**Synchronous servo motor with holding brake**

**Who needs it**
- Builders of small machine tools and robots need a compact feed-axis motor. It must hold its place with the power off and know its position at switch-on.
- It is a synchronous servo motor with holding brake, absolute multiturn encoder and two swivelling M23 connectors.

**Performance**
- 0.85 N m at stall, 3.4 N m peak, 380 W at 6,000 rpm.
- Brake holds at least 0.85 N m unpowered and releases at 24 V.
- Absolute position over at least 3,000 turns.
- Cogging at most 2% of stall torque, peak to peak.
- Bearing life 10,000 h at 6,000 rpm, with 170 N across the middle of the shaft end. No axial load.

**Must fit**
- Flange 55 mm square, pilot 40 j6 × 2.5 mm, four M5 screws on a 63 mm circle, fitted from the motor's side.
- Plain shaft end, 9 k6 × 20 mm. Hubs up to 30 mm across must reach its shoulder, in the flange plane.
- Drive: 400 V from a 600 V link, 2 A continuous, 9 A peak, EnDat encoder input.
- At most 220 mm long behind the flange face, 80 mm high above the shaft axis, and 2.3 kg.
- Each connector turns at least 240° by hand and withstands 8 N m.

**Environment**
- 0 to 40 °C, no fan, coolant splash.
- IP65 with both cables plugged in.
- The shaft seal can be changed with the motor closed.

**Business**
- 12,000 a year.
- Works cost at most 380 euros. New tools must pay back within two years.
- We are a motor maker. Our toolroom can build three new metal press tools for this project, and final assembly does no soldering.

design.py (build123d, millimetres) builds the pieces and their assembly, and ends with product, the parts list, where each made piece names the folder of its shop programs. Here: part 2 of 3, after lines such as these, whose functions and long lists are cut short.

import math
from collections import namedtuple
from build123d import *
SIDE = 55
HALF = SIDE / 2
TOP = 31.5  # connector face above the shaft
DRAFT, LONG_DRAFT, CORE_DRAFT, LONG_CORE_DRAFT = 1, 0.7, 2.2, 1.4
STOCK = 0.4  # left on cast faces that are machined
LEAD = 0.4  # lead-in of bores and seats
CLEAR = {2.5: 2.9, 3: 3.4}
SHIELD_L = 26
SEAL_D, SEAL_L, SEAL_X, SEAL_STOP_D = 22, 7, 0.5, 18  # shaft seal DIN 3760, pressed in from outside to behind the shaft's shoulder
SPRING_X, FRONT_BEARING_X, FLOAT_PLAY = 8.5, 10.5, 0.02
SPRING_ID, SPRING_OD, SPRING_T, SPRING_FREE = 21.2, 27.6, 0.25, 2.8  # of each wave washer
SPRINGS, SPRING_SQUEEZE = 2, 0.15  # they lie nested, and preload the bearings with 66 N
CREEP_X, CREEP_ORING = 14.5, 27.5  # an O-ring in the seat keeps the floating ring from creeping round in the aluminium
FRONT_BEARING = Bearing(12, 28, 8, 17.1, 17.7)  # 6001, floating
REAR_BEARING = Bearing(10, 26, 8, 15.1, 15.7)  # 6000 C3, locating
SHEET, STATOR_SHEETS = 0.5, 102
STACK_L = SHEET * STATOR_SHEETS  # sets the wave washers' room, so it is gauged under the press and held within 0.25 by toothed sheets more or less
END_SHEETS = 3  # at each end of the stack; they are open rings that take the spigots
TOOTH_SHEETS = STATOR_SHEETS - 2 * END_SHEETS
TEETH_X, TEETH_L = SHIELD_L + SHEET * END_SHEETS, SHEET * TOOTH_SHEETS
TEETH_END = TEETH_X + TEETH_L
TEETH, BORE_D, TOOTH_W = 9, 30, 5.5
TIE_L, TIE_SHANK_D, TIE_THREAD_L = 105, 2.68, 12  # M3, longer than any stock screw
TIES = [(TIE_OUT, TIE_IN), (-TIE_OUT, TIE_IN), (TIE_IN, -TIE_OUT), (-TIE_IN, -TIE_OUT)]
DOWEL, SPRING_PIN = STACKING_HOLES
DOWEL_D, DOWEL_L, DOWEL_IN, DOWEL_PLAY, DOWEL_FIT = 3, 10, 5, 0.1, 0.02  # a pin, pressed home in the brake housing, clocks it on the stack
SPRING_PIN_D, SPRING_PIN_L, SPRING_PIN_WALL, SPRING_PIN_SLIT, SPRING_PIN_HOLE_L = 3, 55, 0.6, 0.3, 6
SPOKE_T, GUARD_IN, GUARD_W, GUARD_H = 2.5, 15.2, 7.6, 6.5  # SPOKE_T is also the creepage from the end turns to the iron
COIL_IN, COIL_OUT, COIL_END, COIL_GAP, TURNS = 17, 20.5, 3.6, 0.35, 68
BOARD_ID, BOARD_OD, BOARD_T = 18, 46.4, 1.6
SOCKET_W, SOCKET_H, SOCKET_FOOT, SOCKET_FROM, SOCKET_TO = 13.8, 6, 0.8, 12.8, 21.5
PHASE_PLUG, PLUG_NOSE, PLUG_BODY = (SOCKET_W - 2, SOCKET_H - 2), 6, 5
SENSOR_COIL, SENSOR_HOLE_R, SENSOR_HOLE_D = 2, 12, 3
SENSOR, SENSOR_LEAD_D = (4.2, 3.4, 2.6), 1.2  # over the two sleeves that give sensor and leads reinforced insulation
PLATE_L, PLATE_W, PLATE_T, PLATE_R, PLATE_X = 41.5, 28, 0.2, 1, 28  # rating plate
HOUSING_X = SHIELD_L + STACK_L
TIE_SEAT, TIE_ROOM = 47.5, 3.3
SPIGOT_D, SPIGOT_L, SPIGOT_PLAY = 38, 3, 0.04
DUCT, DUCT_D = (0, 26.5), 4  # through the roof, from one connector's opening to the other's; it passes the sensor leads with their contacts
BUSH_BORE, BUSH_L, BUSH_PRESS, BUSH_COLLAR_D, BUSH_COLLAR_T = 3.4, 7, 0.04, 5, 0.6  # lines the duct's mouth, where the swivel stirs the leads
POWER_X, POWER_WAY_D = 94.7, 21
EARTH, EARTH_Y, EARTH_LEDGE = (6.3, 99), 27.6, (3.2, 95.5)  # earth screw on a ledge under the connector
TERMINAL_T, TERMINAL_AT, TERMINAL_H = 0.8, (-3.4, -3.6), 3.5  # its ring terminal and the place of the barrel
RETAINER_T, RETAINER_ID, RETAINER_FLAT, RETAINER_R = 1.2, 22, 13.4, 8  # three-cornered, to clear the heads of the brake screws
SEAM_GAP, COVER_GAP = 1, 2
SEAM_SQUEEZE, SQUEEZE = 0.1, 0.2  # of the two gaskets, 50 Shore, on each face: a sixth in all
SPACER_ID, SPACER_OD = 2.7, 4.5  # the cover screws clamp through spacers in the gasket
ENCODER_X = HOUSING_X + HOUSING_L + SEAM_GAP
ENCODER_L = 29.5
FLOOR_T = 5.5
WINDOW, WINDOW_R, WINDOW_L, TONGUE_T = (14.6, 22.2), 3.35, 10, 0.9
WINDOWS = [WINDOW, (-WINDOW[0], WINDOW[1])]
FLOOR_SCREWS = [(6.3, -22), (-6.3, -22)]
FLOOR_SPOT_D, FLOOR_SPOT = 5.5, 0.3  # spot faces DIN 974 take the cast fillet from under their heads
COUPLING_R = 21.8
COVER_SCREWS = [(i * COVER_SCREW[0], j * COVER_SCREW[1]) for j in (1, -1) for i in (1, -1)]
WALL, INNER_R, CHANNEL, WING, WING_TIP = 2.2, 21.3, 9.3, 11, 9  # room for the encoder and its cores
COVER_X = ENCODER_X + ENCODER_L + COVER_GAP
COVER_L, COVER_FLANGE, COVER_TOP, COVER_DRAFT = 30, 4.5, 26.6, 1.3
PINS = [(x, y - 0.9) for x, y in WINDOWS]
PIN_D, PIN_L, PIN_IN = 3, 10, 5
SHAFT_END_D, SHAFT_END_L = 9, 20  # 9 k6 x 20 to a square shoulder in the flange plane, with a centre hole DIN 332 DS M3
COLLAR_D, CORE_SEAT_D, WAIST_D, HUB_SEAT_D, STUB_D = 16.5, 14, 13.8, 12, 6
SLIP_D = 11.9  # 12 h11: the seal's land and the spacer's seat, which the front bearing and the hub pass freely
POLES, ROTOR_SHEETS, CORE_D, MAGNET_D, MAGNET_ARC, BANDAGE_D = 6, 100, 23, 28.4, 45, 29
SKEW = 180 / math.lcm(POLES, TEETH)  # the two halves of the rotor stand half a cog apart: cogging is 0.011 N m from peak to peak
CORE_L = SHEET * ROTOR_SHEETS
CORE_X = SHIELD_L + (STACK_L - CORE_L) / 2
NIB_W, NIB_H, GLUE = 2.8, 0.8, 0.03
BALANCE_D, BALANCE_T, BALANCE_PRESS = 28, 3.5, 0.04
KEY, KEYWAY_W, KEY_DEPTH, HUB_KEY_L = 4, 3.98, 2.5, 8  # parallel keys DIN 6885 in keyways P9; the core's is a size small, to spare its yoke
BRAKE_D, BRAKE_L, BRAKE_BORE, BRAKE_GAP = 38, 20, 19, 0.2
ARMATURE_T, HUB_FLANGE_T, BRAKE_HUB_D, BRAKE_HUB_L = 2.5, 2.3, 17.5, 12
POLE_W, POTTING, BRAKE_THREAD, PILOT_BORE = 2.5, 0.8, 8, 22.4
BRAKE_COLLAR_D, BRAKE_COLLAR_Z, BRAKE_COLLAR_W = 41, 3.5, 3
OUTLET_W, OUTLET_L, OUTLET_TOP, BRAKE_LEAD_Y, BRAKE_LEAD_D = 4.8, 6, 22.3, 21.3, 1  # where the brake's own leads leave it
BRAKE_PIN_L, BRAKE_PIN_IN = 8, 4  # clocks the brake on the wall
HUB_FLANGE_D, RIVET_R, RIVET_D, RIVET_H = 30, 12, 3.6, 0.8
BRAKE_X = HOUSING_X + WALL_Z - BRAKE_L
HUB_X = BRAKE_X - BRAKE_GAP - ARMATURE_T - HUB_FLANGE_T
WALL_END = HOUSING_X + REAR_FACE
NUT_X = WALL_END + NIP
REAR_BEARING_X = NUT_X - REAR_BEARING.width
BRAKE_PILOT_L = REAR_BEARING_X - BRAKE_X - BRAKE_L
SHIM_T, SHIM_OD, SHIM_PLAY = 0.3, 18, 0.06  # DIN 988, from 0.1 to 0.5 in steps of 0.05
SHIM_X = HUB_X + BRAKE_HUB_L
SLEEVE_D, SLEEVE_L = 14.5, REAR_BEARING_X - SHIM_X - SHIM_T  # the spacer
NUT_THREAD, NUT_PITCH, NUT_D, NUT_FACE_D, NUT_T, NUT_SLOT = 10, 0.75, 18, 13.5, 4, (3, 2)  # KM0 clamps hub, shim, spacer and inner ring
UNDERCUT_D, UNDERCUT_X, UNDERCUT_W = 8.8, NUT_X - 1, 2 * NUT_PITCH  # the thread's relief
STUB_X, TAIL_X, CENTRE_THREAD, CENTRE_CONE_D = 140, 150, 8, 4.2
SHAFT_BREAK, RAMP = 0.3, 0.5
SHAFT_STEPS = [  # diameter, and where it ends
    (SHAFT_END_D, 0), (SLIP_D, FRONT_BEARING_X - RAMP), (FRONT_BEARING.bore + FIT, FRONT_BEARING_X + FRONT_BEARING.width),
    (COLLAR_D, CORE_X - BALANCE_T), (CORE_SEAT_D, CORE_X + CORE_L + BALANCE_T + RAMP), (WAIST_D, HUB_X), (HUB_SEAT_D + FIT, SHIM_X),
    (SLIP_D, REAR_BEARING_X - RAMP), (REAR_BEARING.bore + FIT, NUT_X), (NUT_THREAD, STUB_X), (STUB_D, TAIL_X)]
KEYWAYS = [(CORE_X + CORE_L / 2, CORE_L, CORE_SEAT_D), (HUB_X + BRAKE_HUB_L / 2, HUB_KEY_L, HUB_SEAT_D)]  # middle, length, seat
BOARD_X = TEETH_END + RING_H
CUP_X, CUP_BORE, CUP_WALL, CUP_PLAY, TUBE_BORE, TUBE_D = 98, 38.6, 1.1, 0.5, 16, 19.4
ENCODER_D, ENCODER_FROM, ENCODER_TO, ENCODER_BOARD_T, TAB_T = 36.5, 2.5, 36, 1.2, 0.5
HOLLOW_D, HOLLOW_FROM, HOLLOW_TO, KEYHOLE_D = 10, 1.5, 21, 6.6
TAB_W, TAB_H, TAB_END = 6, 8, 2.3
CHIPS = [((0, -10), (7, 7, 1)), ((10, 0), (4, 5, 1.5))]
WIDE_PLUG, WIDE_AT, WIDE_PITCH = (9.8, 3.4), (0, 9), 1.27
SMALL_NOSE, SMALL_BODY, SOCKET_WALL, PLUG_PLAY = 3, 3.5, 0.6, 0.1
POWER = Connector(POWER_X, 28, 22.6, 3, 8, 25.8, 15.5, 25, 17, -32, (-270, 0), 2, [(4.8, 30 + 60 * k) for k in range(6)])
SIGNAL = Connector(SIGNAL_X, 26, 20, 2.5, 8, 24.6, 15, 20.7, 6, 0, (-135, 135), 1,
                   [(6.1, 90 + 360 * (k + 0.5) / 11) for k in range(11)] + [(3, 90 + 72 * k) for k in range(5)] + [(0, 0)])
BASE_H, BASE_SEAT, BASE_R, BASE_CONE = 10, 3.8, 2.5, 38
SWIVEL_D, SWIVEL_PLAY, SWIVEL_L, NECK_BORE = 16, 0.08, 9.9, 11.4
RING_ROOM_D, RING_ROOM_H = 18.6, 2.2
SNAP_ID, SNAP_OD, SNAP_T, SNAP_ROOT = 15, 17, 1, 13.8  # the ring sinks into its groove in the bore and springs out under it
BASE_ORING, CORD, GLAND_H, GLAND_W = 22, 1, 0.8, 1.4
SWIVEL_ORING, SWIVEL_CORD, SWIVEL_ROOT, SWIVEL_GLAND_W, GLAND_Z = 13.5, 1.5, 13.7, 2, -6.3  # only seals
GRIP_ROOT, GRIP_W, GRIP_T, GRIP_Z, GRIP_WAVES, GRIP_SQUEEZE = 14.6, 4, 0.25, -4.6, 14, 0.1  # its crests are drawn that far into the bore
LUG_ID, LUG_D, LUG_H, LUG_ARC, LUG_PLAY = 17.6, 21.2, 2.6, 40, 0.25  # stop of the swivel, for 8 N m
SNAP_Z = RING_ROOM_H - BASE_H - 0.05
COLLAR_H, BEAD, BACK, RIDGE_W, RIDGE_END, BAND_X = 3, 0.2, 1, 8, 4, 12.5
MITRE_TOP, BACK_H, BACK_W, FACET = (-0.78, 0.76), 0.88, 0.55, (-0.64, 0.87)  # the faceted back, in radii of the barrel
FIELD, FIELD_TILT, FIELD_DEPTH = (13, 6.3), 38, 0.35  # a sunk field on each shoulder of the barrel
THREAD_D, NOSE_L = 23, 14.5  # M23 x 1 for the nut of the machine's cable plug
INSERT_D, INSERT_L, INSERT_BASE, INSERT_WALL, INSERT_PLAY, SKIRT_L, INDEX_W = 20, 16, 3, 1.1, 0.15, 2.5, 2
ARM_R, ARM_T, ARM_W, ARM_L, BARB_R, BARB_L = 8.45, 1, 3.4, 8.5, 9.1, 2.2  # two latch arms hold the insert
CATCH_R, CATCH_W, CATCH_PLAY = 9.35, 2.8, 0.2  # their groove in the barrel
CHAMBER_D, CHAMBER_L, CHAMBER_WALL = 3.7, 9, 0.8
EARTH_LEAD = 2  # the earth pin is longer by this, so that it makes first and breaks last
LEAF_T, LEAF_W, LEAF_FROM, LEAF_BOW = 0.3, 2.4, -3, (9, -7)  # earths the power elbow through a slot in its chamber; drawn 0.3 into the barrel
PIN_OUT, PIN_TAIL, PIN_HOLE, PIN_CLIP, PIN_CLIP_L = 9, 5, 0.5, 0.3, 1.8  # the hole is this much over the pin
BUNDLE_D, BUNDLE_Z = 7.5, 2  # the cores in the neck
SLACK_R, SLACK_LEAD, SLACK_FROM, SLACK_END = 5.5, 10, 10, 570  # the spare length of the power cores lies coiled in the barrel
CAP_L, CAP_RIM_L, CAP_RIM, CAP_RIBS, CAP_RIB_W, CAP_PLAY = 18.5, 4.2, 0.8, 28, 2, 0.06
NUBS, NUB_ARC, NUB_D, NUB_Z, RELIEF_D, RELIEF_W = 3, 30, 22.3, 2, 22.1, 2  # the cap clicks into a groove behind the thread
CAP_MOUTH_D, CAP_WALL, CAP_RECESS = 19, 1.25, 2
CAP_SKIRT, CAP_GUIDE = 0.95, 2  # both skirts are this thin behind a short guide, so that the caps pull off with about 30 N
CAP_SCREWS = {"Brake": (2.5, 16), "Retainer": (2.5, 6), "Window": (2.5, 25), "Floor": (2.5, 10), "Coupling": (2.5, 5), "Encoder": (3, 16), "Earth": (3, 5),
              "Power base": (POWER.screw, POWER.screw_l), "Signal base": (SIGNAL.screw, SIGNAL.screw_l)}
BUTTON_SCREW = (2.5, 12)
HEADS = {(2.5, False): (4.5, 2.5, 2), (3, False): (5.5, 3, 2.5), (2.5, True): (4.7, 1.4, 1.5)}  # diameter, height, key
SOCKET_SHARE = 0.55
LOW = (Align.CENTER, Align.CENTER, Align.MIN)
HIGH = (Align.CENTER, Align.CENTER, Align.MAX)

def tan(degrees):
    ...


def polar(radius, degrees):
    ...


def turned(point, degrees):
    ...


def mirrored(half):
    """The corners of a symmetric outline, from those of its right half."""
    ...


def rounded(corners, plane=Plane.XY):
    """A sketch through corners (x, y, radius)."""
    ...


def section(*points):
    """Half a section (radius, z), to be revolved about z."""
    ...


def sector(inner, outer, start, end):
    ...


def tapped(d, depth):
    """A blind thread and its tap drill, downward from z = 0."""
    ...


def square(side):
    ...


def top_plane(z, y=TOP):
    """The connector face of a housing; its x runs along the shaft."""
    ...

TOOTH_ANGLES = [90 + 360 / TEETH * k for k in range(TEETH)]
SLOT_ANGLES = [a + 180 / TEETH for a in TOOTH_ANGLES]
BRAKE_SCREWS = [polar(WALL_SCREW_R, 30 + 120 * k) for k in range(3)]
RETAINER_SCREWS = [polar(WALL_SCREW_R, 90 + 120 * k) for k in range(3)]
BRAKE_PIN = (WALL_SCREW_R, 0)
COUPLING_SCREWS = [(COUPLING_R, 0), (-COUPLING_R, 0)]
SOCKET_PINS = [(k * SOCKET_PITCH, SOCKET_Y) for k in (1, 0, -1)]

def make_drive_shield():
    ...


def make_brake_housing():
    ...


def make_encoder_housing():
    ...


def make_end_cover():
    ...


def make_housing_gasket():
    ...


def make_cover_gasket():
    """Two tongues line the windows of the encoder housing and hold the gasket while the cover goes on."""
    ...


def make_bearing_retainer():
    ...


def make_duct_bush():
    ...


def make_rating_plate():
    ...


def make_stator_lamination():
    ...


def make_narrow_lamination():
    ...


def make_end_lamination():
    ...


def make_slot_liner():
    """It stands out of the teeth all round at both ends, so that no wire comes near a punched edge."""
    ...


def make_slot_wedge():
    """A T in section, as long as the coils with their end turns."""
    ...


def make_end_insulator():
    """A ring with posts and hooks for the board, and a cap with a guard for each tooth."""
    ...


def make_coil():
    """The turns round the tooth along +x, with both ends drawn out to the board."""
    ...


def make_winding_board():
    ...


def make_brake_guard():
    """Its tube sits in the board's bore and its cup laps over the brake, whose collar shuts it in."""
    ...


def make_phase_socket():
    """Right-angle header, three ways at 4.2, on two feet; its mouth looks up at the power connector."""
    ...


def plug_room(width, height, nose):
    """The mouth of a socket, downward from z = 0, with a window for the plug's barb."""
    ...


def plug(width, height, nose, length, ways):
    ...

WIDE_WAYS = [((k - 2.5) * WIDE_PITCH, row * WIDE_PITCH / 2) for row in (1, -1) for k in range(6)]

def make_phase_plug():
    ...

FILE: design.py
def make_encoder_plug():
    return plug(*WIDE_PLUG, SMALL_NOSE, SMALL_BODY, WIDE_WAYS)


def make_temperature_sensor():
    with BuildPart() as sensor:
        Box(SENSOR[1], SENSOR[0], SENSOR[2], align=LOW)
        fillet(sensor.edges().filter_by(Axis.X).group_by(Axis.Z)[-1], 1.2)
    return sensor.part


# ---------------------------------------------------------------- rotor
def shaft_break(d, beside):
    """Height and length of the chamfer on a seat's edge; a low step is all ramp, and ends and the thread have a larger chamfer."""
    step, size = (d - beside) / 2, 2 * SHAFT_BREAK if not beside or d == NUT_THREAD else SHAFT_BREAK
    return (0, 0) if step < 0 else (step, RAMP) if step <= RAMP else (size, size)


def shaft_profile(steps=SHAFT_STEPS):
    """(radius, z) from the shaft end to the tail."""
    points, start = [], -SHAFT_END_L
    sizes = [0] + [d for d, _ in steps] + [0]
    for before, (d, end), after in zip(sizes, steps, sizes[2:]):
        (front, lead), (back, trail) = shaft_break(d, before), shaft_break(d, after)
        points += [(d / 2 - front, start), (d / 2, start + lead), (d / 2, end - trail), (d / 2 - back, end)]
        start = end
    return list(dict.fromkeys((round(r, 3), round(z, 3)) for r, z in points))


def make_shaft():
    with BuildPart() as shaft:
        revolve(section((0, -SHAFT_END_L), *shaft_profile(), (0, TAIL_X)), Axis.Z)
        with Locations((0, 0, UNDERCUT_X)):
            add(tube(UNDERCUT_D, COLLAR_D, UNDERCUT_W), mode=Mode.SUBTRACT)
        with Locations(Plane.XY.offset(TAIL_X), Plane((0, 0, -SHAFT_END_L), z_dir=(0, 0, -1))):
            add(tapped(3, CENTRE_THREAD), mode=Mode.SUBTRACT)
            Cone(0, CENTRE_CONE_D / 2, CENTRE_CONE_D / 2 / tan(30), align=HIGH, mode=Mode.SUBTRACT)
        for middle, length, seat in KEYWAYS:
            with BuildSketch(top_plane(middle, seat / 2 - KEY_DEPTH)):
                SlotCenterToCenter(length - KEY, KEYWAY_W)
            extrude(amount=KEY, mode=Mode.SUBTRACT)
    return shaft.part


def parallel_key(length):
    with BuildPart() as key:
        with BuildSketch():
            SlotOverall(length, KEY)
        extrude(amount=KEY)
    return key.part


def make_core_key():
    return parallel_key(CORE_L)


def make_hub_key():
    return parallel_key(HUB_KEY_L)


def keyway_corners(seat):
    half, top = KEY / 2 + 0.02, seat / 2 - KEY_DEPTH + KEY + 0.3
    return mirrored([(half, seat / 4, 0), (half, top, 0.25)])


# The middle of a magnet stands off the keyway by half the skew; the rear half of the core is stacked face down, so one die makes both.
NIB_ANGLES = [SKEW / 2 + 360 / POLES * k for k in range(POLES)]
MAGNETS = [(CORE_X + k * CORE_L / 2, a + 180 / POLES - k * SKEW) for k in range(2) for a in NIB_ANGLES]


def make_rotor_lamination():
    with BuildPart() as sheet:
        with BuildSketch():
            Circle(CORE_D / 2)
            with PolarLocations(CORE_D / 2, POLES, NIB_ANGLES[0]):
                RectangleRounded(2 * NIB_H, NIB_W, 0.3)
            Circle(CORE_SEAT_D / 2 + GLUE, mode=Mode.SUBTRACT)
            add(rounded(keyway_corners(CORE_SEAT_D)), mode=Mode.SUBTRACT)
        extrude(amount=SHEET)
    return sheet.part


def make_magnet():
    with BuildPart() as magnet:
        extrude(sector(CORE_D / 2 + GLUE, MAGNET_D / 2, -MAGNET_ARC / 2, MAGNET_ARC / 2), CORE_L / 2)
    return magnet.part


def tube(bore, outside, length):
    with BuildPart() as ring:
        Cylinder(outside / 2, length, align=LOW)
        Hole(bore / 2)
    return ring.part


def make_bandage():
    return tube(MAGNET_D, BANDAGE_D, CORE_L)


def make_balancing_ring():
    with BuildPart() as ring:
        add(tube(CORE_SEAT_D - BALANCE_PRESS, BALANCE_D, BALANCE_T))
        chamfer(ring.edges().filter_by(GeomType.CIRCLE), SHAFT_BREAK)
    return ring.part


def make_inner_ring(bearing):
    return tube(bearing.bore, bearing.inner_ring, bearing.width)


def make_outer_ring(bearing):
    with BuildPart() as ring:
        add(tube(bearing.outer_ring, bearing.outside, bearing.width))
        chamfer(ring.edges().filter_by(GeomType.CIRCLE).sort_by(SortBy.RADIUS)[-2:], 0.3)
    return ring.part


def make_shaft_seal():
    """From its open side, which faces the oil and the wet outside. The lip is drawn as moulded, inside the land that it runs on."""
    out, lip, web = SEAL_D / 2 + 0.05, SLIP_D / 2 - 0.15, SEAL_L - 1.6
    with BuildPart() as seal:
        revolve(section((lip + 0.6, SEAL_L), (out - 0.4, SEAL_L), (out, SEAL_L - 0.8), (out, 0), (out - 1.5, 0), (out - 1.5, web), (lip + 2, web),
                        (lip + 2.2, 1.2), (lip + 0.8, 1.2), (lip, 2.4), (lip + 0.9, 4.6)), Axis.Z)
    return seal.part


def make_wave_spring():
    """Three waves. The nested washers are drawn a little into the shoulder and into the bearing, which they press on."""
    rise = FRONT_BEARING_X - SPRING_X + 2 * SPRING_SQUEEZE - SPRINGS * SPRING_T
    with BuildPart() as spring:
        rims = [Edge.make_spline([(*polar(r, a), rise / 2 * (1 + math.cos(math.radians(3 * a)))) for a in range(0, 360, 15)], periodic=True)
                for r in (SPRING_ID / 2, SPRING_OD / 2)]
        extrude(Face.make_surface_from_curves(*rims), SPRING_T, dir=(0, 0, 1))
    return spring.part


def open_ring(bore, outside, thickness, gap):
    with BuildPart() as ring:
        extrude(sector(bore / 2, outside / 2, gap / 2, 360 - gap / 2), thickness)
    return ring.part


def make_brake_spacer():
    with BuildPart() as spacer:
        add(tube(HUB_SEAT_D, SLEEVE_D, SLEEVE_L))
        chamfer(spacer.edges().filter_by(GeomType.CIRCLE), SHAFT_BREAK / 2)
    return spacer.part


def make_lock_nut():
    bore, face, out = NUT_THREAD / 2, NUT_FACE_D / 2, NUT_D / 2
    with BuildPart() as nut:
        revolve(section((bore, 0), (face, 0), (out, (out - face) * tan(30)), (out, NUT_T), (bore, NUT_T)), Axis.Z)
        with PolarLocations(out, 4):
            Box(2 * NUT_SLOT[1], NUT_SLOT[0], NUT_T, align=LOW, mode=Mode.SUBTRACT)
    return nut.part


BRAKE_LEADS = [(side * OUTLET_W / 4, BRAKE_LEAD_Y) for side in (1, -1)]


def make_brake_magnet():
    """Field body of a permanent-magnet brake: two poles with the potted coil between them, a collar with the outlet of its leads, and a pilot."""
    with BuildPart() as body:
        bore, out, pilot, end = BRAKE_BORE / 2, BRAKE_D / 2, (REAR_BEARING.outside - SPIGOT_PLAY) / 2, BRAKE_L + BRAKE_PILOT_L
        revolve(section((bore, 0), (bore + POLE_W, 0), (bore + POLE_W, POTTING), (out - POLE_W, POTTING), (out - POLE_W, 0), (out, 0), (out, BRAKE_L),
                        (pilot, BRAKE_L), (pilot, end - SHAFT_BREAK), (pilot - SHAFT_BREAK, end), (PILOT_BORE / 2, end), (PILOT_BORE / 2, BRAKE_L), (bore, BRAKE_L)), Axis.Z)
        with Locations((0, 0, BRAKE_COLLAR_Z)):
            add(tube(BRAKE_D - 1, BRAKE_COLLAR_D, BRAKE_COLLAR_W))
            with Locations((0, OUTLET_TOP)):
                Box(OUTLET_W, OUTLET_TOP - out + 0.5, OUTLET_L, align=(Align.CENTER, Align.MAX, Align.MIN))
            with Locations(*BRAKE_LEADS):
                Hole(BRAKE_LEAD_D / 2 + 0.05, 1)
        with Locations(Plane.XY.offset(BRAKE_L)):
            with Locations(*BRAKE_SCREWS):
                Hole(2.5 / 2, BRAKE_THREAD)
            with Locations(BRAKE_PIN):
                Hole((DOWEL_D - DOWEL_FIT) / 2, BRAKE_PIN_IN)
    return body.part


def make_brake_armature():
    """Armature plate on a flat spring, riveted to its hub."""
    plate, hub, flange, rim = HUB_FLANGE_T + ARMATURE_T, BRAKE_HUB_D / 2, HUB_FLANGE_D / 2, BRAKE_D / 2 - 0.5
    with BuildPart() as armature:
        revolve(section((HUB_SEAT_D / 2, LEAD), (HUB_SEAT_D / 2 + 0.2, 0), (flange, 0), (flange, HUB_FLANGE_T), (rim, HUB_FLANGE_T), (rim, plate),
                        (hub + 1, plate), (hub + 1, HUB_FLANGE_T + 0.3), (hub, HUB_FLANGE_T + 0.3), (hub, BRAKE_HUB_L), (HUB_SEAT_D / 2, BRAKE_HUB_L)), Axis.Z)
        extrude(rounded(keyway_corners(HUB_SEAT_D)), BRAKE_HUB_L, mode=Mode.SUBTRACT)
        with PolarLocations(RIVET_R, 3, 30):
            Cylinder(RIVET_D / 2, RIVET_H, align=HIGH)
    return armature.part


# ---------------------------------------------------------------- encoder
def make_encoder_case():
    """With the two tabs of its stator coupling."""
    with BuildPart() as case:
        bore, out = HOLLOW_D / 2 + 0.2, ENCODER_D / 2
        revolve(section((bore, ENCODER_FROM), (out, ENCODER_FROM), (out, ENCODER_TO + 2), (out - 1, ENCODER_TO + 2), (out - 1, ENCODER_TO),
                        (KEYHOLE_D / 2, ENCODER_TO), (KEYHOLE_D / 2, HOLLOW_TO + 3.5), (bore, HOLLOW_TO + 3.5)), Axis.Z)
        for side in (1, -1):
            tab = [(out - 0.6, 0), (COUPLING_R + TAB_END, 0), (COUPLING_R + TAB_END, TAB_T), (out + TAB_T, TAB_T), (out + TAB_T, TAB_H), (out - 0.6, TAB_H)]
            extrude(section(*[(side * x, z) for x, z in tab]), TAB_W / 2, both=True)
        with Locations(*COUPLING_SCREWS):
            Hole(CLEAR[2.5] / 2, 1)
    return case.part


def make_encoder_board():
    """The encoder's own electronics, with its socket."""
    with BuildPart() as board:
        add(tube(KEYHOLE_D, ENCODER_D - 2, ENCODER_BOARD_T))
        with Locations((*WIDE_AT, ENCODER_BOARD_T)):
            Box(*(size + 2 * SOCKET_WALL for size in WIDE_PLUG), SMALL_NOSE + 1, align=LOW)
        with Locations((*WIDE_AT, ENCODER_BOARD_T + SMALL_NOSE + 1)):
            add(plug_room(*WIDE_PLUG, SMALL_NOSE), mode=Mode.SUBTRACT)
        for at, size in CHIPS:
            with Locations((*at, ENCODER_BOARD_T)):
                Box(*size, align=LOW)
    return board.part


def make_encoder_shaft():
    stop = TAIL_X - ENCODER_X - FLOOR_T
    with BuildPart() as shaft:
        bore = STUB_D / 2 + 0.005
        revolve(section((bore + LEAD, HOLLOW_FROM), (HOLLOW_D / 2, HOLLOW_FROM), (HOLLOW_D / 2, HOLLOW_TO), (CLEAR[3] / 2, HOLLOW_TO), (CLEAR[3] / 2, stop),
                        (bore, stop), (bore, HOLLOW_FROM + LEAD)), Axis.Z)
    return shaft.part


# ---------------------------------------------------------------- connectors
def connector_base(c):
    edge, room, bore, seat = c.d / 2 - 0.2, c.screw + 0.1, SWIVEL_D / 2, BASE_ORING / 2 + CORD
    with BuildPart() as base:
        with BuildSketch():
            RectangleRounded(c.side, c.side, BASE_R)
        extrude(amount=BASE_H, taper=DRAFT)
        revolve(section((edge + 0.8, BASE_H), (c.side, BASE_H), (c.side, BASE_H - (c.side - edge - 0.8) * tan(BASE_CONE))), Axis.Z, mode=Mode.SUBTRACT)
        inner = c.holes / 2 - room + 0.2
        for k in range(4):
            pocket = [(inner, inner, room - 0.2), (c.side, inner, 0), (c.side, c.side, 0), (inner, c.side, 0)]
            extrude(rounded([turned(p, 90 * k) for p in pocket], Plane.XY.offset(BASE_SEAT)), BASE_H, taper=-CORE_DRAFT, mode=Mode.SUBTRACT)
        with Locations(*square(c.holes)):
            Cone(CLEAR[c.screw] / 2 - 0.1, CLEAR[c.screw] / 2 + 0.1, BASE_SEAT, align=LOW, mode=Mode.SUBTRACT)
        # seats of the O-ring and the snap ring, the swivel bore, and a funnel that leads the head's rings in
        revolve(section((0, 0), (seat + 0.1, 0), (seat, GLAND_H), (RING_ROOM_D / 2 + 0.15, GLAND_H), (RING_ROOM_D / 2, RING_ROOM_H, 0.4), (bore, RING_ROOM_H),
                        (bore, BASE_H - 1), (SNAP_OD / 2 + 0.1, BASE_H), (0, BASE_H)), Axis.Z, mode=Mode.SUBTRACT)
        middle = c.swing + sum(c.turns) / 2
        extrude(Plane.XY.offset(BASE_H) * sector(LUG_ID / 2, LUG_D / 2, middle - LUG_ARC / 2, middle + LUG_ARC / 2), LUG_H)
    return base.part


def make_power_base():
    return connector_base(POWER)


def make_signal_base():
    return connector_base(SIGNAL)


def barrel_plane(c, x=0):
    return Plane((x, 0, c.height), x_dir=(0, 1, 0), z_dir=(1, 0, 0))


def barrel_core(c):
    tip, seat = c.barrel + NOSE_L, INSERT_D / 2 - STOCK
    shoulder, back = tip - INSERT_L, WALL - c.d / 2
    with BuildPart() as core:
        revolve(section((0, back), (seat - 0.5 - (tip - back) * tan(DRAFT), back, 6), (seat - 0.5 - INSERT_L * tan(DRAFT), shoulder + STOCK),
                        (seat - INSERT_L * tan(DRAFT), shoulder + STOCK), (seat, tip + STOCK), (0, tip + STOCK)), Axis.Z)
        # a rib at the top clocks the insert
        extrude(rounded(mirrored([(INDEX_W / 2 + 0.1, seat - 1.8, 0), (INDEX_W / 2 + 0.1, seat + 1, 0)]), Plane.XY.offset(shoulder)), back + 3 - shoulder,
                taper=-DRAFT, mode=Mode.SUBTRACT)
    return barrel_plane(c) * core.part


def neck_core(c):
    with BuildPart() as core:
        with BuildSketch(Plane.XY.offset(-SWIVEL_L - STOCK)):
            Circle(NECK_BORE / 2)
        extrude(amount=SWIVEL_L + c.height - 2, taper=DRAFT)
    return core.part


def elbow_casting(c):
    r, h, tip = c.d / 2, c.height, c.barrel + NOSE_L + STOCK
    back, slim, nose = -r - BACK, r - BEAD * 0.75, THREAD_D / 2 + STOCK
    with BuildPart() as elbow:
        # barrel, and the faceted back that closes the mitre
        revolve(section((back - 1, h), (back - 1, h + slim), (BAND_X, h + slim), (BAND_X + BEAD, h + r), (c.barrel + 0.1, h + r), (c.barrel + 0.3, h + nose),
                        (tip, h + nose), (tip, h)), Axis((0, 0, h), (1, 0, 0)))
        wedge = [(-0.1, h, 0), (MITRE_TOP[0] * r, h + MITRE_TOP[1] * r, 0), (back - 1, h + BACK_H * r, 0), (back - 1, h - BACK_H * r, 0), (-BACK_H * r, h - BACK_H * r, 0)]
        extrude(rounded(wedge, Plane.XZ), r + 1, both=True, taper=DRAFT)
        ridge = [(back - 1, h + r - 3, 0), (RIDGE_END, h + r - 3, 0), (RIDGE_END, h + r - 0.3, 0), (back - 1, h + r + 1, 0)]
        extrude(rounded(ridge, Plane.XZ), RIDGE_W / 2, both=True, taper=3)
        plan = [(back, BACK_W * r, 1), (FACET[0] * r, FACET[1] * r, 0), (0, r + 0.1, 0), (tip + 1, r + 2, 0)]
        extrude(rounded([(back - 0.2, 0, 0), *plan, *[(x, -y, k) for x, y, k in reversed(plan)]]), 3 * r, mode=Mode.INTERSECT)
        # neck with its collar, the bead of the mitre and the parting beads
        revolve(section((0, 0), (r, 0), (r - 0.05, COLLAR_H - 0.9), (r - BEAD * 1.25, COLLAR_H - 0.7), (r - BEAD * 1.25, h), (0, h)), Axis.Z)
        with BuildSketch(Plane((0, 0, h), x_dir=(1, 0, -1), z_dir=(1, 0, 1))):
            Ellipse((r + BEAD / 4) * math.sqrt(2), r + BEAD)
        extrude(amount=BEAD, both=True)
        with Locations((0, 0, h)):
            Box(c.barrel - 0.5, c.d + BEAD * 1.2, 2 * BEAD, align=(Align.MIN, Align.CENTER, Align.CENTER))
        # swivel spigot, and the groove in which the flange's lug runs from stop to stop
        with BuildSketch():
            Circle(SWIVEL_D / 2 + STOCK)
        extrude(amount=-SWIVEL_L - STOCK, taper=DRAFT)
        reach = (c.turns[1] - c.turns[0] + LUG_ARC) / 2
        extrude(sector(LUG_ID / 2 - LUG_PLAY, LUG_D / 2 + LUG_PLAY, -reach, reach), LUG_H + LUG_PLAY, mode=Mode.SUBTRACT)
        add([barrel_core(c), neck_core(c)], mode=Mode.SUBTRACT)
    return elbow.part


def swivel_profile():
    """(radius, z) from the spigot's end up to the collar, with the grooves of the snap ring, the O-ring and the friction ring."""
    r = (SWIVEL_D - SWIVEL_PLAY) / 2
    grooves = [(SNAP_ROOT, SNAP_Z - SNAP_T - 0.1, SNAP_Z), (SWIVEL_ROOT, GLAND_Z - SWIVEL_GLAND_W / 2, GLAND_Z + SWIVEL_GLAND_W / 2),
               (GRIP_ROOT, GRIP_Z - 0.05, GRIP_Z + GRIP_W + 0.05)]
    return [(r - LEAD, -SWIVEL_L), (r, LEAD - SWIVEL_L), *[p for d, low, high in grooves for p in ((r, low), (d / 2, low), (d / 2, high), (r, high))], (r, 0)]


def label_fields(c):
    with BuildPart() as fields:
        for side in (1, -1):
            with BuildSketch(Plane((c.field, 0, c.height), x_dir=(1, 0, 0), z_dir=(0, *polar(1, 90 + side * (90 - FIELD_TILT))))):
                RectangleRounded(*FIELD, 1)
            extrude(amount=c.d)
        with Locations(barrel_plane(c)):
            Cylinder(c.d / 2 - FIELD_DEPTH, SIDE, mode=Mode.SUBTRACT)
    return fields.part


def connector_elbow(c):
    tip, nose, seat = c.barrel + NOSE_L, THREAD_D / 2, INSERT_D / 2
    with BuildPart() as nose_cut:
        revolve(section((0, tip - INSERT_L), (seat, tip - INSERT_L), (seat, tip - SHAFT_BREAK), (seat + SHAFT_BREAK, tip), (nose - 0.7, tip), (nose, tip - 0.7),
                        (nose, c.barrel), (c.d, c.barrel), (c.d, tip + 1), (0, tip + 1)), Axis.Z)
        with Locations((0, 0, c.barrel + NUB_Z - RELIEF_W / 2)):
            add(tube(RELIEF_D, c.d, RELIEF_W))
        with Locations((0, 0, tip - INSERT_L - ARM_L + CATCH_PLAY)):
            Cylinder(CATCH_R, CATCH_W, align=HIGH)
    with BuildPart() as elbow:
        add(elbow_casting(c))
        revolve(section((0, -SWIVEL_L), *swivel_profile(), (c.d, 0), (c.d, -SWIVEL_L - 1), (0, -SWIVEL_L - 1)), Axis.Z, mode=Mode.SUBTRACT)
        add([barrel_plane(c) * nose_cut.part, label_fields(c)], mode=Mode.SUBTRACT)
        # the neck's mouth is eased, so that the cores don't chafe
        with Locations((0, 0, -SWIVEL_L)):
            Cone(NECK_BORE / 2 + LEAD, NECK_BORE / 2 - LEAD, 2 * LEAD, align=LOW, mode=Mode.SUBTRACT)
    return elbow.part


def make_power_elbow():
    return connector_elbow(POWER)


def make_signal_elbow():
    return connector_elbow(SIGNAL)


def make_friction_ring():
    """An open band, one wave short of a circle; its troughs lie in the spigot's groove."""
    pitch, trough, crest = 360 / (GRIP_WAVES + 1), GRIP_ROOT / 2, SWIVEL_D / 2 + GRIP_SQUEEZE - GRIP_T
    wave = [(trough, -0.08), (trough, 0.08), (crest, 0.42), (crest, 0.58)]
    inside = [(r, pitch * (k + share)) for k in range(GRIP_WAVES + 1) for r, share in wave][:-2]
    with BuildPart() as ring:
        with BuildSketch():
            Polygon(*[polar(r + GRIP_T, a) for r, a in inside], *[polar(r, a) for r, a in reversed(inside)], align=None)
        extrude(amount=GRIP_W)
    return ring.part


def arm_lane(length):
    """The strip across the insert's back in which its latch arms lie; its sides have draft."""
    root, tip = ARM_W / 2, ARM_W / 2 - length * tan(DRAFT)
    with BuildPart() as lane:
        extrude(rounded(mirrored([(tip, -length, 0), (root, 0, 0)]), Plane.YZ), 2 * SIDE, both=True)
    return lane.part


def latch_arms():
    end, inner = ARM_L + BARB_L, ARM_R - ARM_T
    with BuildPart() as arms:
        revolve(section((inner, 0), (inner + end * tan(DRAFT), -end), (ARM_R - 0.2, -end), (BARB_R, -ARM_L - 0.3), (BARB_R, -ARM_L), (ARM_R, -ARM_L), (ARM_R, 0)), Axis.Z)
        add(arm_lane(end), mode=Mode.INTERSECT)
    return arms.part


def contact_insert(c):
    """A cup that carries the pins. The notch in its skirt meets the elbow's rib; the rib in its mouth keys the mating plug."""
    band, skirt = (INSERT_D - INSERT_PLAY) / 2, INSERT_D / 2 - 1.35
    out, lean = band - INSERT_L * tan(LONG_DRAFT), (INSERT_L - INSERT_BASE) * tan(LONG_DRAFT)
    with BuildPart() as insert:
        revolve(section((0, 0), (skirt - INSERT_WALL, 0, 0.3), (skirt - INSERT_WALL + 0.05, -SKIRT_L), (skirt - 0.05, -SKIRT_L), (skirt, 0),
                        (band, 0), (out, INSERT_L), (out - INSERT_WALL, INSERT_L), (out - INSERT_WALL - lean, INSERT_BASE, 0.5), (0, INSERT_BASE)), Axis.Z)
        with Locations((0, skirt, 0)):
            Box(INDEX_W + 0.5, 4 * INSERT_WALL, SKIRT_L, align=HIGH, mode=Mode.SUBTRACT)
        Box(INSERT_D, ARM_W + 2, SKIRT_L, align=HIGH, mode=Mode.SUBTRACT)
        add(latch_arms())
        with BuildSketch(Plane.XY.offset(INSERT_BASE)):
            with Locations((0, out - INSERT_WALL - 0.3)):
                Rectangle(INDEX_W * 0.75, 1.5)
        extrude(amount=INSERT_L - INSERT_BASE - 1, taper=DRAFT)
        with Locations(*[polar(*p) for p in c.pins]):
            Hole((c.pin + PIN_HOLE) / 2, INSERT_BASE)
    return insert.part


def make_power_insert():
    """Tubes behind the base and walls before it give each contact its chamber; a slot in the earth pin's tube keys its spring."""
    places, (radius, earth) = [polar(*p) for p in POWER.pins], POWER.pins[0]
    with BuildPart() as insert:
        add(contact_insert(POWER))
        with BuildSketch():
            with Locations(*places):
                Circle(CHAMBER_D / 2 + CHAMBER_WALL)
                Circle(CHAMBER_D / 2, mode=Mode.SUBTRACT)
        extrude(amount=-CHAMBER_L)
        with Locations(Location((*polar(radius, earth), -SKIRT_L), (0, 0, earth))):
            Box(CHAMBER_D, LEAF_W + 0.1, CHAMBER_L, align=(Align.MIN, Align.CENTER, Align.MAX), mode=Mode.SUBTRACT)
        with BuildSketch(Plane.XY.offset(INSERT_BASE)):
            with PolarLocations(0, len(places), earth + 180 / len(places)):
                Rectangle(INSERT_D / 2 - INSERT_WALL, CHAMBER_WALL, align=(Align.MIN, Align.CENTER))
        extrude(amount=INSERT_L - INSERT_BASE)
    return insert.part


def make_signal_insert():
    return contact_insert(SIGNAL)

def contact_pin(d, out=PIN_OUT):
    """Crimp pin: its barrel stops against the insert's back, and the two lances of its clip spring out in front of the hole."""
    r, hole = d / 2, (d + PIN_HOLE) / 2
    shank, barrel, clip, root = hole - 0.03, hole + 0.25, hole + PIN_CLIP, INSERT_BASE + PIN_CLIP_L
    with BuildPart() as pin:
        revolve(section((0, -2), (r, -2), (r, -PIN_TAIL), (barrel, -PIN_TAIL), (barrel, 0), (shank, 0), (shank, INSERT_BASE - 0.2), (r, INSERT_BASE - 0.2),
                        (r, INSERT_BASE + out, 0.8 * r), (0, INSERT_BASE + out)), Axis.Z)
        for side in (1, -1):
            lance = [(clip - 0.12, INSERT_BASE), (clip, INSERT_BASE), (r - 0.1, root + 0.4), (r - 0.1, root)]
            extrude(section(*[(side * x, z) for x, z in lance]), r / 2, both=True)
    return pin.part


def make_earth_spring():
    """A clip on the earth pin's barrel, with a leaf along +x that bears on the elbow."""
    barrel, bow, z = POWER.pin + PIN_HOLE + 0.5, LEAF_BOW[0] - POWER.pins[0][0], LEAF_BOW[1]
    back = [(barrel / 2 + LEAF_T, LEAF_FROM), (bow, z), (bow - 0.8, z - 1.2)]
    with BuildPart() as spring:
        extrude(section(*back, *[(x - LEAF_T, z) for x, z in reversed(back)]), LEAF_W / 2, both=True)
        with Locations((0, 0, LEAF_FROM - 0.6)):
            add(tube(barrel - 0.04, barrel + 2 * LEAF_T, LEAF_W))
    return spring.part


def connector_cap(c):
    """Guards the thread until the cable's plug goes on; open in front, with a ribbed rim."""
    out, rim, grip, lean = c.d / 2 + 0.25, CAP_L - CAP_RIM_L, (THREAD_D + CAP_PLAY) / 2, tan(0.6)
    mouth, recess, lip, skirt, guide = CAP_MOUTH_D / 2, out - CAP_WALL, CAP_L - CAP_RECESS, out - CAP_SKIRT, NOSE_L - CAP_GUIDE
    with BuildPart() as cap:
        revolve(section((skirt + guide * lean, 0), (out - rim * lean, 0), (out, rim), (out + CAP_RIM - 0.4, rim), (out + CAP_RIM - 0.5, CAP_L, 0.5),
                        (recess, CAP_L), (recess - 0.2, lip, 0.4), (mouth, lip), (mouth - 0.1, NOSE_L), (grip, NOSE_L), (grip, guide), (skirt, guide - 1)), Axis.Z)
        with BuildSketch(Plane.XY.offset(rim)):
            with PolarLocations(out + CAP_RIM - 0.6, CAP_RIBS):
                RectangleRounded(1.2, CAP_RIB_W, 0.4)
        extrude(amount=CAP_RIM_L - 0.4, taper=DRAFT)
        root, foot, half = skirt + guide * lean + 0.1, grip + 0.25, RELIEF_W / 2 + 0.2
        nub = section((root, NUB_Z - half), (root, NUB_Z + half), (foot, NUB_Z + half), (NUB_D / 2, NUB_Z + 0.1), (NUB_D / 2, NUB_Z - 0.1), (foot, NUB_Z - half))
        for k in range(NUBS):
            revolve(Rot(0, 0, 360 / NUBS * k) * nub, Axis.Z, NUB_ARC)
    return cap.part


def make_power_cap():
    return connector_cap(POWER)


def make_signal_cap():
    return connector_cap(SIGNAL)


# ---------------------------------------------------------------- standard parts
def make_screw(d, length, button=False, shank=()):
    """ISO 4762 cap screw, or ISO 7380 button head."""
    head, high, key = HEADS[d, button]
    crown = [(head / 2, 0.2), (head / 2 - 0.6, high, 1)] if button else [(head / 2, high, 0.3)]
    with BuildPart() as screw:
        revolve(section((0, -length), (d / 2 - 0.3, -length), (d / 2, 0.3 - length), *(shank or [(d / 2, 0)]), (head / 2, 0), *crown, (0, high)), Axis.Z)
        with BuildSketch(Plane.XY.offset(high)):
            RegularPolygon(key / 2, 6, major_radius=False)
        extrude(amount=-SOCKET_SHARE * high, mode=Mode.SUBTRACT)
    return screw.part


def make_tie_screw():
    """The shank keeps the wire's size, from which the thread is rolled up."""
    return make_screw(3, TIE_L, shank=[(3 / 2, TIE_THREAD_L - TIE_L), (TIE_SHANK_D / 2, TIE_THREAD_L - TIE_L), (TIE_SHANK_D / 2, 0)])


def make_dowel(d, length):
    with BuildPart() as dowel:
        Cylinder(d / 2, length, align=LOW)
        chamfer(dowel.edges().filter_by(GeomType.CIRCLE), 0.3)
    return dowel.part


def make_spring_pin():
    """Slit along its length, and 3.3 to 3.5 across when free. Drawn as it sits, closed to its holes in the shield and in the stack."""
    in_shield, in_stack = SPRING_PIN_D / 2 + DOWEL_FIT, (DOWEL_D + DOWEL_PLAY) / 2 + DOWEL_FIT
    bore, tip, out = in_stack - SPRING_PIN_WALL, in_shield - LEAD / 2, SPRING_PIN_L - STACK_L
    with BuildPart() as pin:
        revolve(section((bore, 0), (tip, 0), (in_shield, SPRING_PIN_WALL), (in_shield, out - LEAD), (in_stack, out),
                        (in_stack, SPRING_PIN_L - SPRING_PIN_WALL), (tip, SPRING_PIN_L), (bore, SPRING_PIN_L)), Axis.Z)
        Box(SPRING_PIN_D, SPRING_PIN_SLIT, SPRING_PIN_L, align=(Align.MIN, Align.CENTER, Align.MIN), mode=Mode.SUBTRACT)
    return pin.part


def make_o_ring(bore, cord=CORD):
    with BuildPart() as ring:
        Torus((bore + cord) / 2, cord / 2)
    return ring.part


def make_earth_lug():
    """Ring terminal for M3, its barrel bent upward."""
    with BuildPart() as lug:
        with BuildSketch():
            Circle(2.75)
            SlotCenterPoint(Vector(TERMINAL_AT) / 2, TERMINAL_AT, 2.8)
        extrude(amount=TERMINAL_T)
        Hole(1.6)
        with Locations(TERMINAL_AT):
            Cylinder(1.3, TERMINAL_H, align=LOW)
        with Locations((*TERMINAL_AT, TERMINAL_H)):
            Hole(0.9, 2)
    return lug.part


# ---------------------------------------------------------------- places
def on_axis(x, at=(0, 0), turn=0, flip=False):
    """A piece's z along the shaft toward the rear (flip: toward the front), at a place of the motor's section."""
    return Location(Plane((x, at[0], HALF + at[1]), x_dir=(0, -1 if flip else 1, 0), z_dir=(-1 if flip else 1, 0, 0))) * Rot(0, 0, turn)


def upright(x, y, height, turn=0):
    return Location((x, y, HALF + height), (0, 0, turn))


def swivel(c, z=0):
    return upright(c.x, 0, TOP + BASE_H + z, c.swing)


def in_barrel(c, x, at=(0, 0)):
    return swivel(c) * Location(barrel_plane(c, x)) * Pos(*at)


def insert_x(c):
    return c.barrel + NOSE_L - INSERT_L


FLOOR_X = ENCODER_X + FLOOR_T
SOCKETS_X = FLOOR_X + ENCODER_TO + ENCODER_BOARD_T + SMALL_NOSE + 1
PHASE_PLUG_X = BOARD_X + BOARD_T + SOCKET_FOOT + SOCKET_H / 2
SENSOR_X = TEETH_END + SPOKE_T + COIL_END
SENSOR_R = (COIL_IN + COIL_OUT) / 2


def spot(x, across, up, way, body="stator"):
    return [body, [x, across, HALF + up], list(way)]


def core_from_pin(c, body, pin, d, colour, rest):
    """A core from the crimp barrel of a pin, round the elbow and down its neck; a power core winds round the barrel on its way."""
    (y, z), start = polar(*c.pins[pin]), c.pins[pin][1]
    squeeze, back = (BUNDLE_D - d) / 2 / c.pins[0][0], (-1, 0, 0)
    way = [((insert_x(c) - PIN_TAIL + 1, y, c.height + z), back), ((insert_x(c) - (CHAMBER_L if c is POWER else PIN_TAIL + 2), y, c.height + z), back)]
    if c is POWER:
        for angle in range(start + 60, SLACK_END + 1, 60):
            x, (across, up) = SLACK_FROM - SLACK_LEAD * (angle - start - 60) / 360, polar(SLACK_R, angle)
            way.append(((x, across, c.height + up), (-SLACK_LEAD / (2 * math.pi), -up, across)))
        neck = (x * 0.75, -1)
    else:
        neck = (-z * squeeze, y * squeeze)
    way.append(((*neck, BUNDLE_Z), DOWN))
    through = [[body, list((swivel(c) * Pos(*at)).position), list(turned(heading, c.swing))] for at, heading in way]
    return {"d": d, "finish": colour + " plastic", "through": through + rest}


def copies(name, count):
    return [f"{name}-{k + 1}" for k in range(count)]


def put(names, way, travel):
    return {"put": [names] if isinstance(names, str) else names, "from": list(way), "travel": travel}


def made(name, material, finish, **more):
    return {name: {"folder": name.lower().replace(" ", "_"), "material": material, "finish": finish, **more}}


def bought(what, material, finish, grams, **more):
    return {"bought": what, "material": material, "finish": finish, "grams": grams, **more}


REAR, FRONT, UP, DOWN = (1, 0, 0), (-1, 0, 0), (0, 0, 1), (0, 0, -1)

if __name__ == "__main__":
    wide_sheet, narrow_sheet, end_sheet = make_stator_lamination(), make_narrow_lamination(), make_end_lamination()
    liner, wedge, insulator, coil = make_slot_liner(), make_slot_wedge(), make_end_insulator(), make_coil()
    rotor_sheet, magnet, balancing_ring = make_rotor_lamination(), make_magnet(), make_balancing_ring()
    tie_screw, cover_screw = make_tie_screw(), make_screw(*BUTTON_SCREW, button=True)
    screws = {name: make_screw(*size) for name, size in CAP_SCREWS.items()}
    wave_spring, pin, power_pin, signal_pin = make_wave_spring(), make_dowel(PIN_D, PIN_L), contact_pin(POWER.pin), contact_pin(SIGNAL.pin)
    base_ring, swivel_ring, snap_ring = make_o_ring(BASE_ORING), make_o_ring(SWIVEL_ORING, SWIVEL_CORD), open_ring(SNAP_ID, SNAP_OD, SNAP_T, 30)
    friction_ring, spacer = make_friction_ring(), tube(SPACER_ID, SPACER_OD, COVER_GAP)
    rotor_places = [on_axis(CORE_X + SHEET * k) for k in range(ROTOR_SHEETS // 2)]
    rotor_places += [on_axis(CORE_X + CORE_L / 2 + SHEET * (k + 1), flip=True) for k in range(ROTOR_SHEETS // 2)]
    assembly = Compound(children=[
        on_axis(0) * make_drive_shield(),  # Drive shield-1
        on_axis(SEAL_X) * make_shaft_seal(),  # Shaft seal-1
        *[on_axis(SPRING_X - SPRING_SQUEEZE + SPRING_T * k) * wave_spring for k in range(SPRINGS)],  # Wave spring
        on_axis(CREEP_X) * make_o_ring(CREEP_ORING),  # Bearing O-ring-1
        on_axis(FRONT_BEARING_X) * make_outer_ring(FRONT_BEARING),  # Front bearing outer ring-1
        on_axis(FRONT_BEARING_X) * make_inner_ring(FRONT_BEARING),  # Front bearing inner ring-1
        on_axis(HOUSING_X - SPRING_PIN_L, SPRING_PIN) * make_spring_pin(),  # Stack spring pin-1
        on_axis(HOUSING_X + DOWEL_IN - DOWEL_L, DOWEL) * make_dowel(DOWEL_D, DOWEL_L),  # Stack dowel-1
        *[on_axis(x + SHEET * k) * end_sheet for x in (SHIELD_L, TEETH_END) for k in range(END_SHEETS)],  # End lamination
        *[on_axis(TEETH_X + SHEET * k) * narrow_sheet for k in range(0, TOOTH_SHEETS, 2)],  # Narrow stator lamination
        *[on_axis(TEETH_X + SHEET * k) * wide_sheet for k in range(1, TOOTH_SHEETS, 2)],  # Stator lamination
        *[on_axis(TEETH_X, turn=a) * liner for a in SLOT_ANGLES],  # Slot liner
        *[on_axis(TEETH_X + TEETH_L / 2, turn=a) * wedge for a in SLOT_ANGLES],  # Slot wedge
        *[place * insulator for place in (on_axis(TEETH_X, flip=True), on_axis(TEETH_END))],  # End insulator
        *[on_axis(TEETH_X + TEETH_L / 2, turn=a) * coil for a in TOOTH_ANGLES],  # Stator coil
        on_axis(SENSOR_X, turn=TOOTH_ANGLES[SENSOR_COIL]) * Pos(SENSOR_R, 0) * make_temperature_sensor(),  # Temperature sensor-1
        on_axis(BOARD_X) * make_winding_board(),  # Winding board-1
        on_axis(BOARD_X + BOARD_T) * make_phase_socket(),  # Phase socket-1
        on_axis(BOARD_X + BOARD_T) * make_brake_guard(),  # Brake guard-1
        upright(PHASE_PLUG_X, 0, SOCKET_TO, -90) * make_phase_plug(),  # Phase plug-1
        upright(PLATE_X + PLATE_L / 2, 0, HALF) * make_rating_plate(),  # Rating plate-1
        on_axis(0) * make_shaft(),  # Shaft-1
        upright(KEYWAYS[0][0], 0, CORE_SEAT_D / 2 - KEY_DEPTH) * make_core_key(),  # Core key-1
        upright(KEYWAYS[1][0], 0, HUB_SEAT_D / 2 - KEY_DEPTH) * make_hub_key(),  # Hub key-1
        *[on_axis(x) * balancing_ring for x in (CORE_X - BALANCE_T, CORE_X + CORE_L)],  # Balancing ring
        *[place * rotor_sheet for place in rotor_places],  # Rotor lamination
        *[on_axis(x, turn=a) * magnet for x, a in MAGNETS],  # Rotor magnet
        on_axis(CORE_X) * make_bandage(),  # Rotor bandage-1
        on_axis(HUB_X) * make_brake_armature(),  # Brake armature-1
        on_axis(SHIM_X) * tube(HUB_SEAT_D + SHIM_PLAY, SHIM_OD, SHIM_T),  # Brake shim-1
        on_axis(SHIM_X + SHIM_T) * make_brake_spacer(),  # Brake spacer-1
        on_axis(BRAKE_X) * make_brake_magnet(),  # Brake magnet-1
        on_axis(BRAKE_X + BRAKE_L - BRAKE_PIN_IN, BRAKE_PIN) * make_dowel(DOWEL_D, BRAKE_PIN_L),  # Brake pin-1
        on_axis(HOUSING_X) * make_brake_housing(),  # Brake housing-1
        *[on_axis(HOUSING_X + TIE_SEAT, at) * tie_screw for at in TIES],  # Tie screw
        on_axis(REAR_BEARING_X) * make_outer_ring(REAR_BEARING),  # Rear bearing outer ring-1
        on_axis(REAR_BEARING_X) * make_inner_ring(REAR_BEARING),  # Rear bearing inner ring-1
        on_axis(NUT_X) * make_lock_nut(),  # Lock nut-1
        on_axis(NUT_X) * make_bearing_retainer(),  # Bearing retainer-1
        *[on_axis(NUT_X + RETAINER_T, at) * screws["Retainer"] for at in RETAINER_SCREWS],  # Retainer screw
        *[on_axis(WALL_END, at) * screws["Brake"] for at in BRAKE_SCREWS],  # Brake screw
        on_axis(ENCODER_X - SEAM_GAP - SEAM_SQUEEZE) * make_housing_gasket(),  # Housing gasket-1
        on_axis(ENCODER_X) * make_encoder_housing(),  # Encoder housing-1
        on_axis(ENCODER_X, DUCT) * make_duct_bush(),  # Duct bush-1
        *[on_axis(ENCODER_X + ENCODER_L - WINDOW_L, at) * screws["Window"] for at in WINDOWS],  # Window screw
        *[on_axis(FLOOR_X - FLOOR_SPOT, at) * screws["Floor"] for at in FLOOR_SCREWS],  # Floor screw
        on_axis(FLOOR_X) * make_encoder_case(),  # Encoder case-1
        on_axis(FLOOR_X + ENCODER_TO) * make_encoder_board(),  # Encoder board-1
        on_axis(FLOOR_X) * make_encoder_shaft(),  # Encoder shaft-1
        on_axis(FLOOR_X + HOLLOW_TO) * screws["Encoder"],  # Encoder screw-1
        *[on_axis(FLOOR_X + TAB_T, at) * screws["Coupling"] for at in COUPLING_SCREWS],  # Coupling screw
        on_axis(SOCKETS_X, WIDE_AT) * make_encoder_plug(),  # Encoder plug-1
        on_axis(COVER_X - COVER_GAP - SQUEEZE) * make_cover_gasket(),  # Cover gasket-1
        *[on_axis(COVER_X - COVER_GAP, at) * spacer for at in COVER_SCREWS],  # Cover spacer
        on_axis(COVER_X) * make_end_cover(),  # End cover-1
        *[on_axis(COVER_X + PIN_IN - PIN_L, at) * pin for at in PINS],  # Cover pin
        *[on_axis(COVER_X + COVER_FLANGE, at) * cover_screw for at in COVER_SCREWS],  # Cover screw
        upright(EARTH[1], EARTH[0], EARTH_Y) * make_earth_lug(),  # Earth lug-1
        upright(EARTH[1], EARTH[0], EARTH_Y + TERMINAL_T) * screws["Earth"],  # Earth screw-1
        *[upright(c.x, 0, TOP + GLAND_H / 2) * base_ring for c in (POWER, SIGNAL)],  # Base O-ring
        *[swivel(c, GLAND_Z) * swivel_ring for c in (POWER, SIGNAL)],  # Swivel O-ring
        *[swivel(c, SNAP_Z - SNAP_T) * snap_ring for c in (POWER, SIGNAL)],  # Snap ring
        *[swivel(c, GRIP_Z) * friction_ring for c in (POWER, SIGNAL)],  # Friction ring
        upright(POWER.x, 0, TOP) * make_power_base(),  # Power connector base-1
        *[upright(POWER.x + x, y, TOP + BASE_SEAT) * screws["Power base"] for x, y in square(POWER.holes)],  # Power base screw
        swivel(POWER) * make_power_elbow(),  # Power connector elbow-1
        in_barrel(POWER, insert_x(POWER)) * make_power_insert(),  # Power insert-1
        *[in_barrel(POWER, insert_x(POWER), polar(*p)) * power_pin for p in POWER.pins[1:]],  # Power pin
        in_barrel(POWER, insert_x(POWER), polar(*POWER.pins[0])) * contact_pin(POWER.pin, PIN_OUT + EARTH_LEAD),  # Earth pin-1
        in_barrel(POWER, insert_x(POWER), polar(*POWER.pins[0])) * Rot(0, 0, POWER.pins[0][1]) * make_earth_spring(),  # Earth spring-1
        in_barrel(POWER, POWER.barrel) * make_power_cap(),  # Power cap-1
        upright(SIGNAL.x, 0, TOP) * make_signal_base(),  # Signal connector base-1
        *[upright(SIGNAL.x + x, y, TOP + BASE_SEAT) * screws["Signal base"] for x, y in square(SIGNAL.holes)],  # Signal base screw
        swivel(SIGNAL) * make_signal_elbow(),  # Signal connector elbow-1
        in_barrel(SIGNAL, insert_x(SIGNAL)) * make_signal_insert(),  # Signal insert-1
        *[in_barrel(SIGNAL, insert_x(SIGNAL), polar(*p)) * signal_pin for p in SIGNAL.pins],  # Signal pin
        in_barrel(SIGNAL, SIGNAL.barrel) * make_signal_cap(),  # Signal cap-1
    ])

    toothed = [name for pair in zip(copies("Narrow stator lamination", TOOTH_SHEETS // 2), copies("Stator lamination", TOOTH_SHEETS // 2)) for name in pair]
    end_sheets, liners, wedges = copies("End lamination", 2 * END_SHEETS), copies("Slot liner", TEETH), copies("Slot wedge", TEETH)
    stator_sheets = end_sheets[:END_SHEETS] + toothed + end_sheets[END_SHEETS:]
    rotor_sheets, coils, magnets = copies("Rotor lamination", ROTOR_SHEETS), copies("Stator coil", TEETH), copies("Rotor magnet", len(MAGNETS))
    heads = [(1, "Power", POWER), (2, "Signal", SIGNAL)]
    contacts = {"Power": [*copies("Power pin", len(POWER.pins) - 1), "Earth pin-1"], "Signal": copies("Signal pin", len(SIGNAL.pins))}
    encoder = "absolute encoder EQN 1125, EnDat, 512 periods, 4096 turns, 5 V 0.2 A"
    receptacles = {"Power": "rotatable angled receptacle M23, 5 + PE, 630 V 28 A, 6 kV, IP67 when mated",
                   "Signal": "rotatable angled receptacle M23, 17 ways, 125 V 7 A, IP67 when mated"}

    # Supply, all from the converter in its cabinet, which also holds the switch, the fuses and the safe stop:
    #   U, V, W  400 V from a 600 V link, 1.8 A at stall, 7.5 A peak: three power pins (28 A), cores of 0.5 mm2, phase plug (9 A), winding board, coils
    #   earth    the leading pin, a core of 0.5 mm2, ring lug on a screw of its own in the brake housing;
    #            the elbow is earthed twice: by the spring on that pin, and through its friction ring and the screwed flange;
    #            the shield is earthed by the four tie screws, and from it the sheets of the stack by the spring pin
    #   brake    24 V 0.3 A from the converter's brake output: two power pins, crimped to the brake's own leads, which are insulated for 600 V
    #   encoder  5 V 0.2 A with sense, clock, data and two sine tracks: twelve signal pins and cores, encoder plug
    #   KTY84    2 mA from the converter's temperature input: two signal pins, crimped to its own double-sleeved leads, which run through the duct
    phase_top, channel, outlet = SOCKET_TO + PLUG_BODY, ENCODER_D / 2 + 3, BRAKE_X + BRAKE_COLLAR_Z
    cables = [core_from_pin(POWER, "power head", pin, 1.5, colour, [spot(PHASE_PLUG_X, x, phase_top + 1, DOWN), spot(PHASE_PLUG_X, x, phase_top - 0.9, DOWN)])
              for pin, (x, _), colour in zip((1, 2, 3), SOCKET_PINS, ("brown", "black", "grey"))]
    cables += [core_from_pin(POWER, "power head", 0, 1.5, "green",
                             [spot(EARTH[1] + TERMINAL_AT[0], EARTH[0] + TERMINAL_AT[1], EARTH_Y + up, DOWN) for up in (5, 1.7)])]
    cables += [core_from_pin(POWER, "power head", pin, BRAKE_LEAD_D, colour,
                             [spot(CUP_X - 0.5, x, y + 5, DOWN), spot(CUP_X + 4.5, x, y, REAR), spot(outlet - 1, x, y, REAR), spot(outlet + 0.9, x, y, REAR)])
               for pin, (x, y), colour in zip((5, 4), BRAKE_LEADS, ("red", "blue"))]
    wired = sorted(range(len(WIDE_WAYS)), key=lambda pin: polar(*SIGNAL.pins[pin])[0])
    colours = ("white", "brown", "black", "orange", "grey", "blue")
    for k, (pin, (x, y)) in enumerate(zip(wired, sorted(WIDE_WAYS))):
        plug_end, radius = SOCKETS_X + SMALL_BODY, (channel - WIDE_AT[1]) / 2 - y
        cables.append(core_from_pin(SIGNAL, "signal head", pin, 0.8, colours[k // 2], [
            spot(SIGNAL.x + 2, x, TOP - 4, (0.5, 0, -1)), spot(SIGNAL.x + 11, x, channel - y, REAR), spot(plug_end + 0.5, x, channel - y, REAR),
            spot(plug_end + 0.5 + radius, x, channel - y - radius, DOWN), spot(plug_end + 0.5, x, WIDE_AT[1] + y, FRONT), spot(plug_end - 0.9, x, WIDE_AT[1] + y, FRONT)]))
    for pin, side, colour in ((len(WIDE_WAYS), -1, "red"), (len(WIDE_WAYS) + 1, 1, "black")):
        angle, apart, level = TOOTH_ANGLES[SENSOR_COIL], side * (SENSOR_LEAD_D / 2 + 0.05), SENSOR_X + SENSOR[2] / 2
        hole, outward = turned((SENSOR_HOLE_R, -apart), angle), (0, *polar(1, angle))
        cables.append(core_from_pin(SIGNAL, "signal head", pin, SENSOR_LEAD_D, colour, [
            spot(SIGNAL.x - 3, apart, TOP, DOWN), spot(ENCODER_X + BUSH_L, apart, DUCT[1], FRONT), spot(POWER.x + POWER_WAY_D / 2, apart, DUCT[1], FRONT),
            spot(CUP_X + apart, -6 + apart, TOP - 8, (-1, -0.8, -1)), spot(CUP_X - 3 + apart, hole[0], hole[1] + 6, DOWN),
            spot(BOARD_X + BOARD_T + 2, *hole, FRONT), spot(BOARD_X + BOARD_T - 0.3, *hole, FRONT),
            *[spot(level, *turned((r, -apart), angle), outward) for r in (SENSOR_HOLE_R + 3.8, SENSOR_R - SENSOR[1] / 2)]]))

    def connector_steps(k, name, c):
        """Flange and head are threaded over the loose ends of the cores; the contacts are then clipped into the insert before the nose."""
        barrel, on_insert = turned(REAR, c.swing), contacts[name] + ["Earth spring-1"] * (c is POWER)
        return [
            put(f"Base O-ring-{k}", UP, 15), put(f"{name} connector base-1", UP, 20), put(copies(f"{name} base screw", 4), UP, 20),
            {"group": f"{name} head", "steps": [
                {"put": [f"{name} connector elbow-1"]}, *[put(f"{ring}-{k}", DOWN, 15) for ring in ("Friction ring", "Swivel O-ring", "Snap ring")]]},
            put(f"@{name} head", UP, 50),
            {"group": f"{name} contacts", "steps": [{"put": [f"{name} insert-1"]}, *[put(part, turned(FRONT, c.swing), 25) for part in on_insert]]},
            put(f"@{name} contacts", barrel, 30), put(f"{name} cap-1", barrel, 20)]

    product = {
        "name": "Synchronous servo motor 1FK7022 with holding brake and absolute encoder",
        "yearly": 12000,
        "pieces": {
            **made("Drive shield", "aluminium A380", "aluminium"),
